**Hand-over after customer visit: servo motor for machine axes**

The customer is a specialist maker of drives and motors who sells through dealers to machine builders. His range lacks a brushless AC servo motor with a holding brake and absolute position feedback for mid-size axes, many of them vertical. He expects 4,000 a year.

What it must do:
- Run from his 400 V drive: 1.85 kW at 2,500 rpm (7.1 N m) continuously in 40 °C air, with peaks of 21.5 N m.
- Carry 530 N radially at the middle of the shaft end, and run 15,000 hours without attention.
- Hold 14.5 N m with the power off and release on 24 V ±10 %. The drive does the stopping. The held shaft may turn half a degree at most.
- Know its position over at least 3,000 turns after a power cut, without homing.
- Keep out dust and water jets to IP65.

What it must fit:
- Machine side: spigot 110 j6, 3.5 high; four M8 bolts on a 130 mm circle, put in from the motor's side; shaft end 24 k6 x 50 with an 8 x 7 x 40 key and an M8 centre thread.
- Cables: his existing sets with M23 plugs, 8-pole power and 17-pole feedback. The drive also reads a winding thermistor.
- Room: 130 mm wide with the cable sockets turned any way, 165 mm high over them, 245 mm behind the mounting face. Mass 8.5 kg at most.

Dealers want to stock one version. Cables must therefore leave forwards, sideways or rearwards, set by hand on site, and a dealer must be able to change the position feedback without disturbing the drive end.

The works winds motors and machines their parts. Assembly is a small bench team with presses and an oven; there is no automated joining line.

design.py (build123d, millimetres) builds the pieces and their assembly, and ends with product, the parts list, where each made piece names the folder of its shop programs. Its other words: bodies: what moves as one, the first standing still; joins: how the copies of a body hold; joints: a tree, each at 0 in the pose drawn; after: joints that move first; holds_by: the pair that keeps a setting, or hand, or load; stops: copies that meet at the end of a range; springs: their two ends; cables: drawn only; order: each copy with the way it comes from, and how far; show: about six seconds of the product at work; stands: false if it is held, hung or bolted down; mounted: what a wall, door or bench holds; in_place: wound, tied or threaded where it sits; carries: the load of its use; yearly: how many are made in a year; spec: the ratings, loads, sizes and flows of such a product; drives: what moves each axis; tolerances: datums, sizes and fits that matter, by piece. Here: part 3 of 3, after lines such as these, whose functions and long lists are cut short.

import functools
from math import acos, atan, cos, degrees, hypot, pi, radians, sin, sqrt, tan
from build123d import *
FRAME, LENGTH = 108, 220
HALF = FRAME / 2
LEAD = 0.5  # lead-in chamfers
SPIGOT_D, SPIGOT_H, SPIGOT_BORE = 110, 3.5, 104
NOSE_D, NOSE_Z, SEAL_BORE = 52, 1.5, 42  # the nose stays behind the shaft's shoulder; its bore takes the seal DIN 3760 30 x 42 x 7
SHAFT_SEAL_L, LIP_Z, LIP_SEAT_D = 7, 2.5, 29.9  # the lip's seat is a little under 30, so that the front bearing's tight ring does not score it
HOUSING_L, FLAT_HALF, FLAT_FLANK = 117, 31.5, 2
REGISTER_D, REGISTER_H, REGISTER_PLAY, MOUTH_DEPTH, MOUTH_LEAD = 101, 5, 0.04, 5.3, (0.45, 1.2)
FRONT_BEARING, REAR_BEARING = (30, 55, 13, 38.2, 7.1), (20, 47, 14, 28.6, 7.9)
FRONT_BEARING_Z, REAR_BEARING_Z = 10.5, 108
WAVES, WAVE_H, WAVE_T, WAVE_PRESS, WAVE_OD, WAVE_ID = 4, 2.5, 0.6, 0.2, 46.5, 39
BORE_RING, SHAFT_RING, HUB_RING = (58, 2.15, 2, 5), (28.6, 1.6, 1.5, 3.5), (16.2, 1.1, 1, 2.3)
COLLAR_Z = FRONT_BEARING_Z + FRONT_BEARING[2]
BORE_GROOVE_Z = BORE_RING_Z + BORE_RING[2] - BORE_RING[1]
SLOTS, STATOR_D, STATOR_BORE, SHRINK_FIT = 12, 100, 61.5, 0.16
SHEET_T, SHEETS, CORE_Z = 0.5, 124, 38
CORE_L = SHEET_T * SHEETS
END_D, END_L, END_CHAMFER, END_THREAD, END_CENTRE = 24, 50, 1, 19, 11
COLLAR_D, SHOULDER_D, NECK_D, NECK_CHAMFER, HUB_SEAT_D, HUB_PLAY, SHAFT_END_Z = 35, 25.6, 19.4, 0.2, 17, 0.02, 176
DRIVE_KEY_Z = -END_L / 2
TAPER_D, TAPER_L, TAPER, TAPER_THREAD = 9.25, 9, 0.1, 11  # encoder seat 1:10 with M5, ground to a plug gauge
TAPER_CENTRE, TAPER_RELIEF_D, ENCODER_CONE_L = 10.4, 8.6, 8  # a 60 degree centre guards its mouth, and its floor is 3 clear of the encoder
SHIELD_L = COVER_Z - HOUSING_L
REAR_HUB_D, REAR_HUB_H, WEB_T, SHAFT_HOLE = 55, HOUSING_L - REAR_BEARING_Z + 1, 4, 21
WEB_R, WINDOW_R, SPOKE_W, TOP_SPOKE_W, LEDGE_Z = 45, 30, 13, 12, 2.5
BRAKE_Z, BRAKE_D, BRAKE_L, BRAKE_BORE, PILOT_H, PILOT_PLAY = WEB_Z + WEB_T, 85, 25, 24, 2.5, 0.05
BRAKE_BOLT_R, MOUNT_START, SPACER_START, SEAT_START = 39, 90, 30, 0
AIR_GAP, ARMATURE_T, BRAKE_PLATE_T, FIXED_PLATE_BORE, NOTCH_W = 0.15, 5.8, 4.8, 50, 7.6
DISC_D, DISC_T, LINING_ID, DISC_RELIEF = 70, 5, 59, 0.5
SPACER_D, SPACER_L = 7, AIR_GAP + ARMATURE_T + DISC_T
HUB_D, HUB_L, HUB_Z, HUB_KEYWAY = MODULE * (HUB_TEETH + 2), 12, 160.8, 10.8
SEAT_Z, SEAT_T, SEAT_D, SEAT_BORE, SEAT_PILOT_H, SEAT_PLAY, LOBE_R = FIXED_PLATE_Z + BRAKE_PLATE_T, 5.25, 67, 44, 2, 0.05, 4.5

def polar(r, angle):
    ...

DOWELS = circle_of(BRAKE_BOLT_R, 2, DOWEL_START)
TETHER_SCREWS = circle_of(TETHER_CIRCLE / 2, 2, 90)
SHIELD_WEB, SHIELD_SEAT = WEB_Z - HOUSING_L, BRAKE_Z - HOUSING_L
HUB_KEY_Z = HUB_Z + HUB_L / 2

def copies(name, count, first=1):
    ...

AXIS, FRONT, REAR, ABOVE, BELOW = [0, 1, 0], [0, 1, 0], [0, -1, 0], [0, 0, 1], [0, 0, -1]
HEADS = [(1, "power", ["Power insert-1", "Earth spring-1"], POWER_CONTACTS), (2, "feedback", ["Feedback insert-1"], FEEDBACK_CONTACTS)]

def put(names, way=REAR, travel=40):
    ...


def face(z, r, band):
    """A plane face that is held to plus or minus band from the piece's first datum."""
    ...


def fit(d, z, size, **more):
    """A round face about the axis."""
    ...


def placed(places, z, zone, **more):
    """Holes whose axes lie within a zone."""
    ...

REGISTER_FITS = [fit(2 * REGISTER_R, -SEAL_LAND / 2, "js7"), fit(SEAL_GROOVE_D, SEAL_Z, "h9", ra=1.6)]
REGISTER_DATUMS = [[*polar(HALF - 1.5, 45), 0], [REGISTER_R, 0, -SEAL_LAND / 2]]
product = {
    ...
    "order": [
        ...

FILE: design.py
        # The leads come up through the feet with 100 mm to spare, and are drawn through each head before it is snapped in.
        # Their contacts are crimped and latched into the insert outside the mouth, and the insert goes home last.
        put(copies("Lead sleeve", 2), ABOVE, 15), put(copies("Foot seal", 2), ABOVE, 15), put(copies("Connector foot", 2), ABOVE, 15), put(copies("Foot screw, thread lock", 8), ABOVE, 25),
        *[step for k, name, insert, pins in HEADS for step in (
            {"group": f"{name} head", "steps": [{"put": [f"Connector head-{k}"]}, put(f"Swivel seal-{k}", BELOW, 12), put(f"Swivel circlip-{k}", BELOW, 12)]},
            put(f"@{name} head", ABOVE, 45),
            {"group": f"{name} insert", "steps": [{"put": insert}, put(pins, travel=30)]},
            put(f"@{name} insert", FRONT, 35))],
        {"group": "cover", "steps": [{"put": ["Cover-1"]}, put("Housing seal-2", FRONT, 15)]},
        put("@cover", travel=75), put(copies("Cover screw, thread lock", 4), travel=80), put("Drive key-1", ABOVE, 15),
    ],
    "show": [
        {"move": {"power swivel": 120, "feedback swivel": 120}, "seconds": 1},
        {"move": {"power swivel": 0, "feedback swivel": 0}, "seconds": 1},
        {"move": {"brake": AIR_GAP}, "seconds": 0.3},
        {"move": {"shaft": 1080}, "seconds": 2},
        {"move": {"shaft": 990}, "seconds": 0.5},
        {"move": {"shaft": 720}, "seconds": 1},
        {"move": {"brake": 0}, "seconds": 0.3},
    ],
    "carries": [{"on": ["Shaft-1"], "newtons": 530}],
    # From the front bearing to the encoder's tether, the faces below and the taper's gauge add up to 0.5 at the worst, which the tether takes.
    # Pilots, dowels and hole places put the tether's screws within 0.2 of their circle about the shaft.
    "tolerances": {
        "Housing": {"general": "ISO 2768-mK", "datums": [[HALF - 2, HALF / 2 + 12, 0], [*polar(SPIGOT_D / 2, 45), -SPIGOT_H / 2]], "features": [
            {"at": [*polar(SPIGOT_D / 2, 45), -SPIGOT_H / 2], "size": [-0.01, 0.013]},  # j6, as near as turning holds it
            fit(STATOR_D, CORE_Z + CORE_L / 2, "H7", position=0.04),  # 0.125 to 0.19 tight, and still 0.025 with housing and core at 120 C
            fit(FRONT_BEARING[1], FRONT_BEARING_Z + 5, [-0.03, 0], position=0.04, ra=0.8),  # M7
            fit(SEAL_BORE, NOSE_Z + SHAFT_SEAL_L / 2, "H8", position=0.1, ra=1.6),
            fit(REGISTER_D, HOUSING_L - REGISTER_H / 2, "H7", position=0.04, ra=1.6),
            face(FRONT_BEARING_Z, FRONT_BEARING[1] / 2 - 2, 0.04), face(BORE_GROOVE_Z + BORE_RING[1], BORE_RING[0] / 2 - 0.7, 0.05), face(HOUSING_L, HALF - 1.5, 0.04)]},
        "Stator lamination": {"features": [fit(STATOR_D + SHRINK_FIT, SHEET_T / 2, [0, 0.03])]},  # ground on the baked core
        "Rear shield": {"general": "ISO 2768-mK", "datums": REGISTER_DATUMS, "features": [
            *REGISTER_FITS, fit(REAR_BEARING[1], 0, "H7", position=0.03, ra=0.8), fit(REGISTER_D, SHIELD_L - REGISTER_H / 2, "H8", ra=1.6),
            fit(BRAKE_BORE - PILOT_PLAY, SHIELD_SEAT + 1, "js7", position=0.05), *placed(DOWELS[1:], SHIELD_SEAT - WEB_T / 2, 0.03, size="H7"),
            face(SHIELD_WEB, WAVE_ID / 2, 0.05), face(SHIELD_SEAT, WINDOW_R, 0.04)]},
        "Cover": {"general": "ISO 2768-mK", "datums": REGISTER_DATUMS, "features": REGISTER_FITS},
        "Shaft": {"general": "ISO 2768-mK", "datums": [[*polar(COLLAR_D / 2 - 1, 250), COLLAR_Z], [FRONT_BEARING[0] / 2, 0, FRONT_BEARING_Z + 5]], "features": [
            # k6, whose band begins at 0.002
            *[fit(d, z, [0, 0.015], ra=0.8) for d, z in ((END_D, DRIVE_KEY_Z), (FRONT_BEARING[0], FRONT_BEARING_Z + 5), (REAR_BEARING[0], REAR_BEARING_Z + 5))],
            fit(HUB_SEAT_D - HUB_PLAY, HUB_KEY_Z, "h6"),  # 0.02 to 0.05 of play in the brake's hub
            fit(LIP_SEAT_D, NOSE_Z + LIP_Z, [-0.03, 0.03], ra=0.8),  # under the shaft seal's lip, plunge-ground
            *placed([(0, 0)], SHAFT_END_Z - TAPER_L / 2, 0.02, size=[-0.015, 0.015], ra=0.8),  # the encoder's taper: its plug gauge stands within 0.15 along the axis
            face(0, END_D / 2 + 1, 0.1), face(REAR_BEARING_Z, REAR_BEARING[0] / 2 + 1, 0.05), face(HUB_Z, HUB_SEAT_D / 2 + 0.5, 0.1), face(SHAFT_END_Z, TAPER_CENTRE / 2 + 1, 0.05)]},
        "Brake body": {"datums": [[*polar(WINDOW_R, 250), 0], [BRAKE_BORE / 2, 0, PILOT_H]], "features": [
            fit(BRAKE_BORE, PILOT_H, "H7"), face(BRAKE_L, BRAKE_BOLT_R, 0.03), *placed(DOWELS, BRAKE_L / 2, 0.02, size="H6")]},
        # Spacer, armature and disc set the air gap
        "Brake spacer": {"datums": [[SPACER_D / 2 - 0.5, 0, 0]], "features": [face(SPACER_L, SPACER_D / 2 - 0.5, 0.01)]},
        "Brake armature": {"datums": [[WINDOW_R, 0, 0]], "features": [face(ARMATURE_T, WINDOW_R, 0.01), *placed(DOWELS, ARMATURE_T / 2, 0.02, size="H7")]},
        "Friction disc": {"datums": [[(DISC_D + LINING_ID) / 4, 0, 0]], "features": [face(DISC_T, (DISC_D + LINING_ID) / 4, 0.02)]},
        "Brake hub": {"features": [fit(HUB_SEAT_D, HUB_L / 2, "H7")]},
        "Brake plate": {"datums": [[WINDOW_R, 0, 0], [FIXED_PLATE_BORE / 2, 0, BRAKE_PLATE_T / 2]], "features": [
            fit(FIXED_PLATE_BORE, BRAKE_PLATE_T / 2, "H7"), face(BRAKE_PLATE_T, WINDOW_R, 0.02), *placed(DOWELS, BRAKE_PLATE_T / 2, 0.02, size="H7")]},
        "Encoder seat": {"datums": [[WINDOW_R, 0, 0], [(FIXED_PLATE_BORE - SEAT_PLAY) / 2, 0, -LEAD]], "features": [
            fit(FIXED_PLATE_BORE - SEAT_PLAY, -LEAD, "js7"), face(SEAT_T, WINDOW_R, 0.04), *placed(TETHER_SCREWS, SEAT_T / 2, 0.06)]},
    },
    "stands": False, "mounted": ["Housing-1"],
    # The body and, with its seal, the shaft's exit are designed for IP65; both are still to be tested
    "spec": {"grams": 6900, "size": [LENGTH + END_L, FRAME, FRAME + 40], "volts": 400, "watts": 1850, "ip": 65, "rpm": 2500, "mates": [["Housing-1", "PCD 130"]],
             "loads": [{"joint": "shaft", "newton_metres": 21.5}]},
}
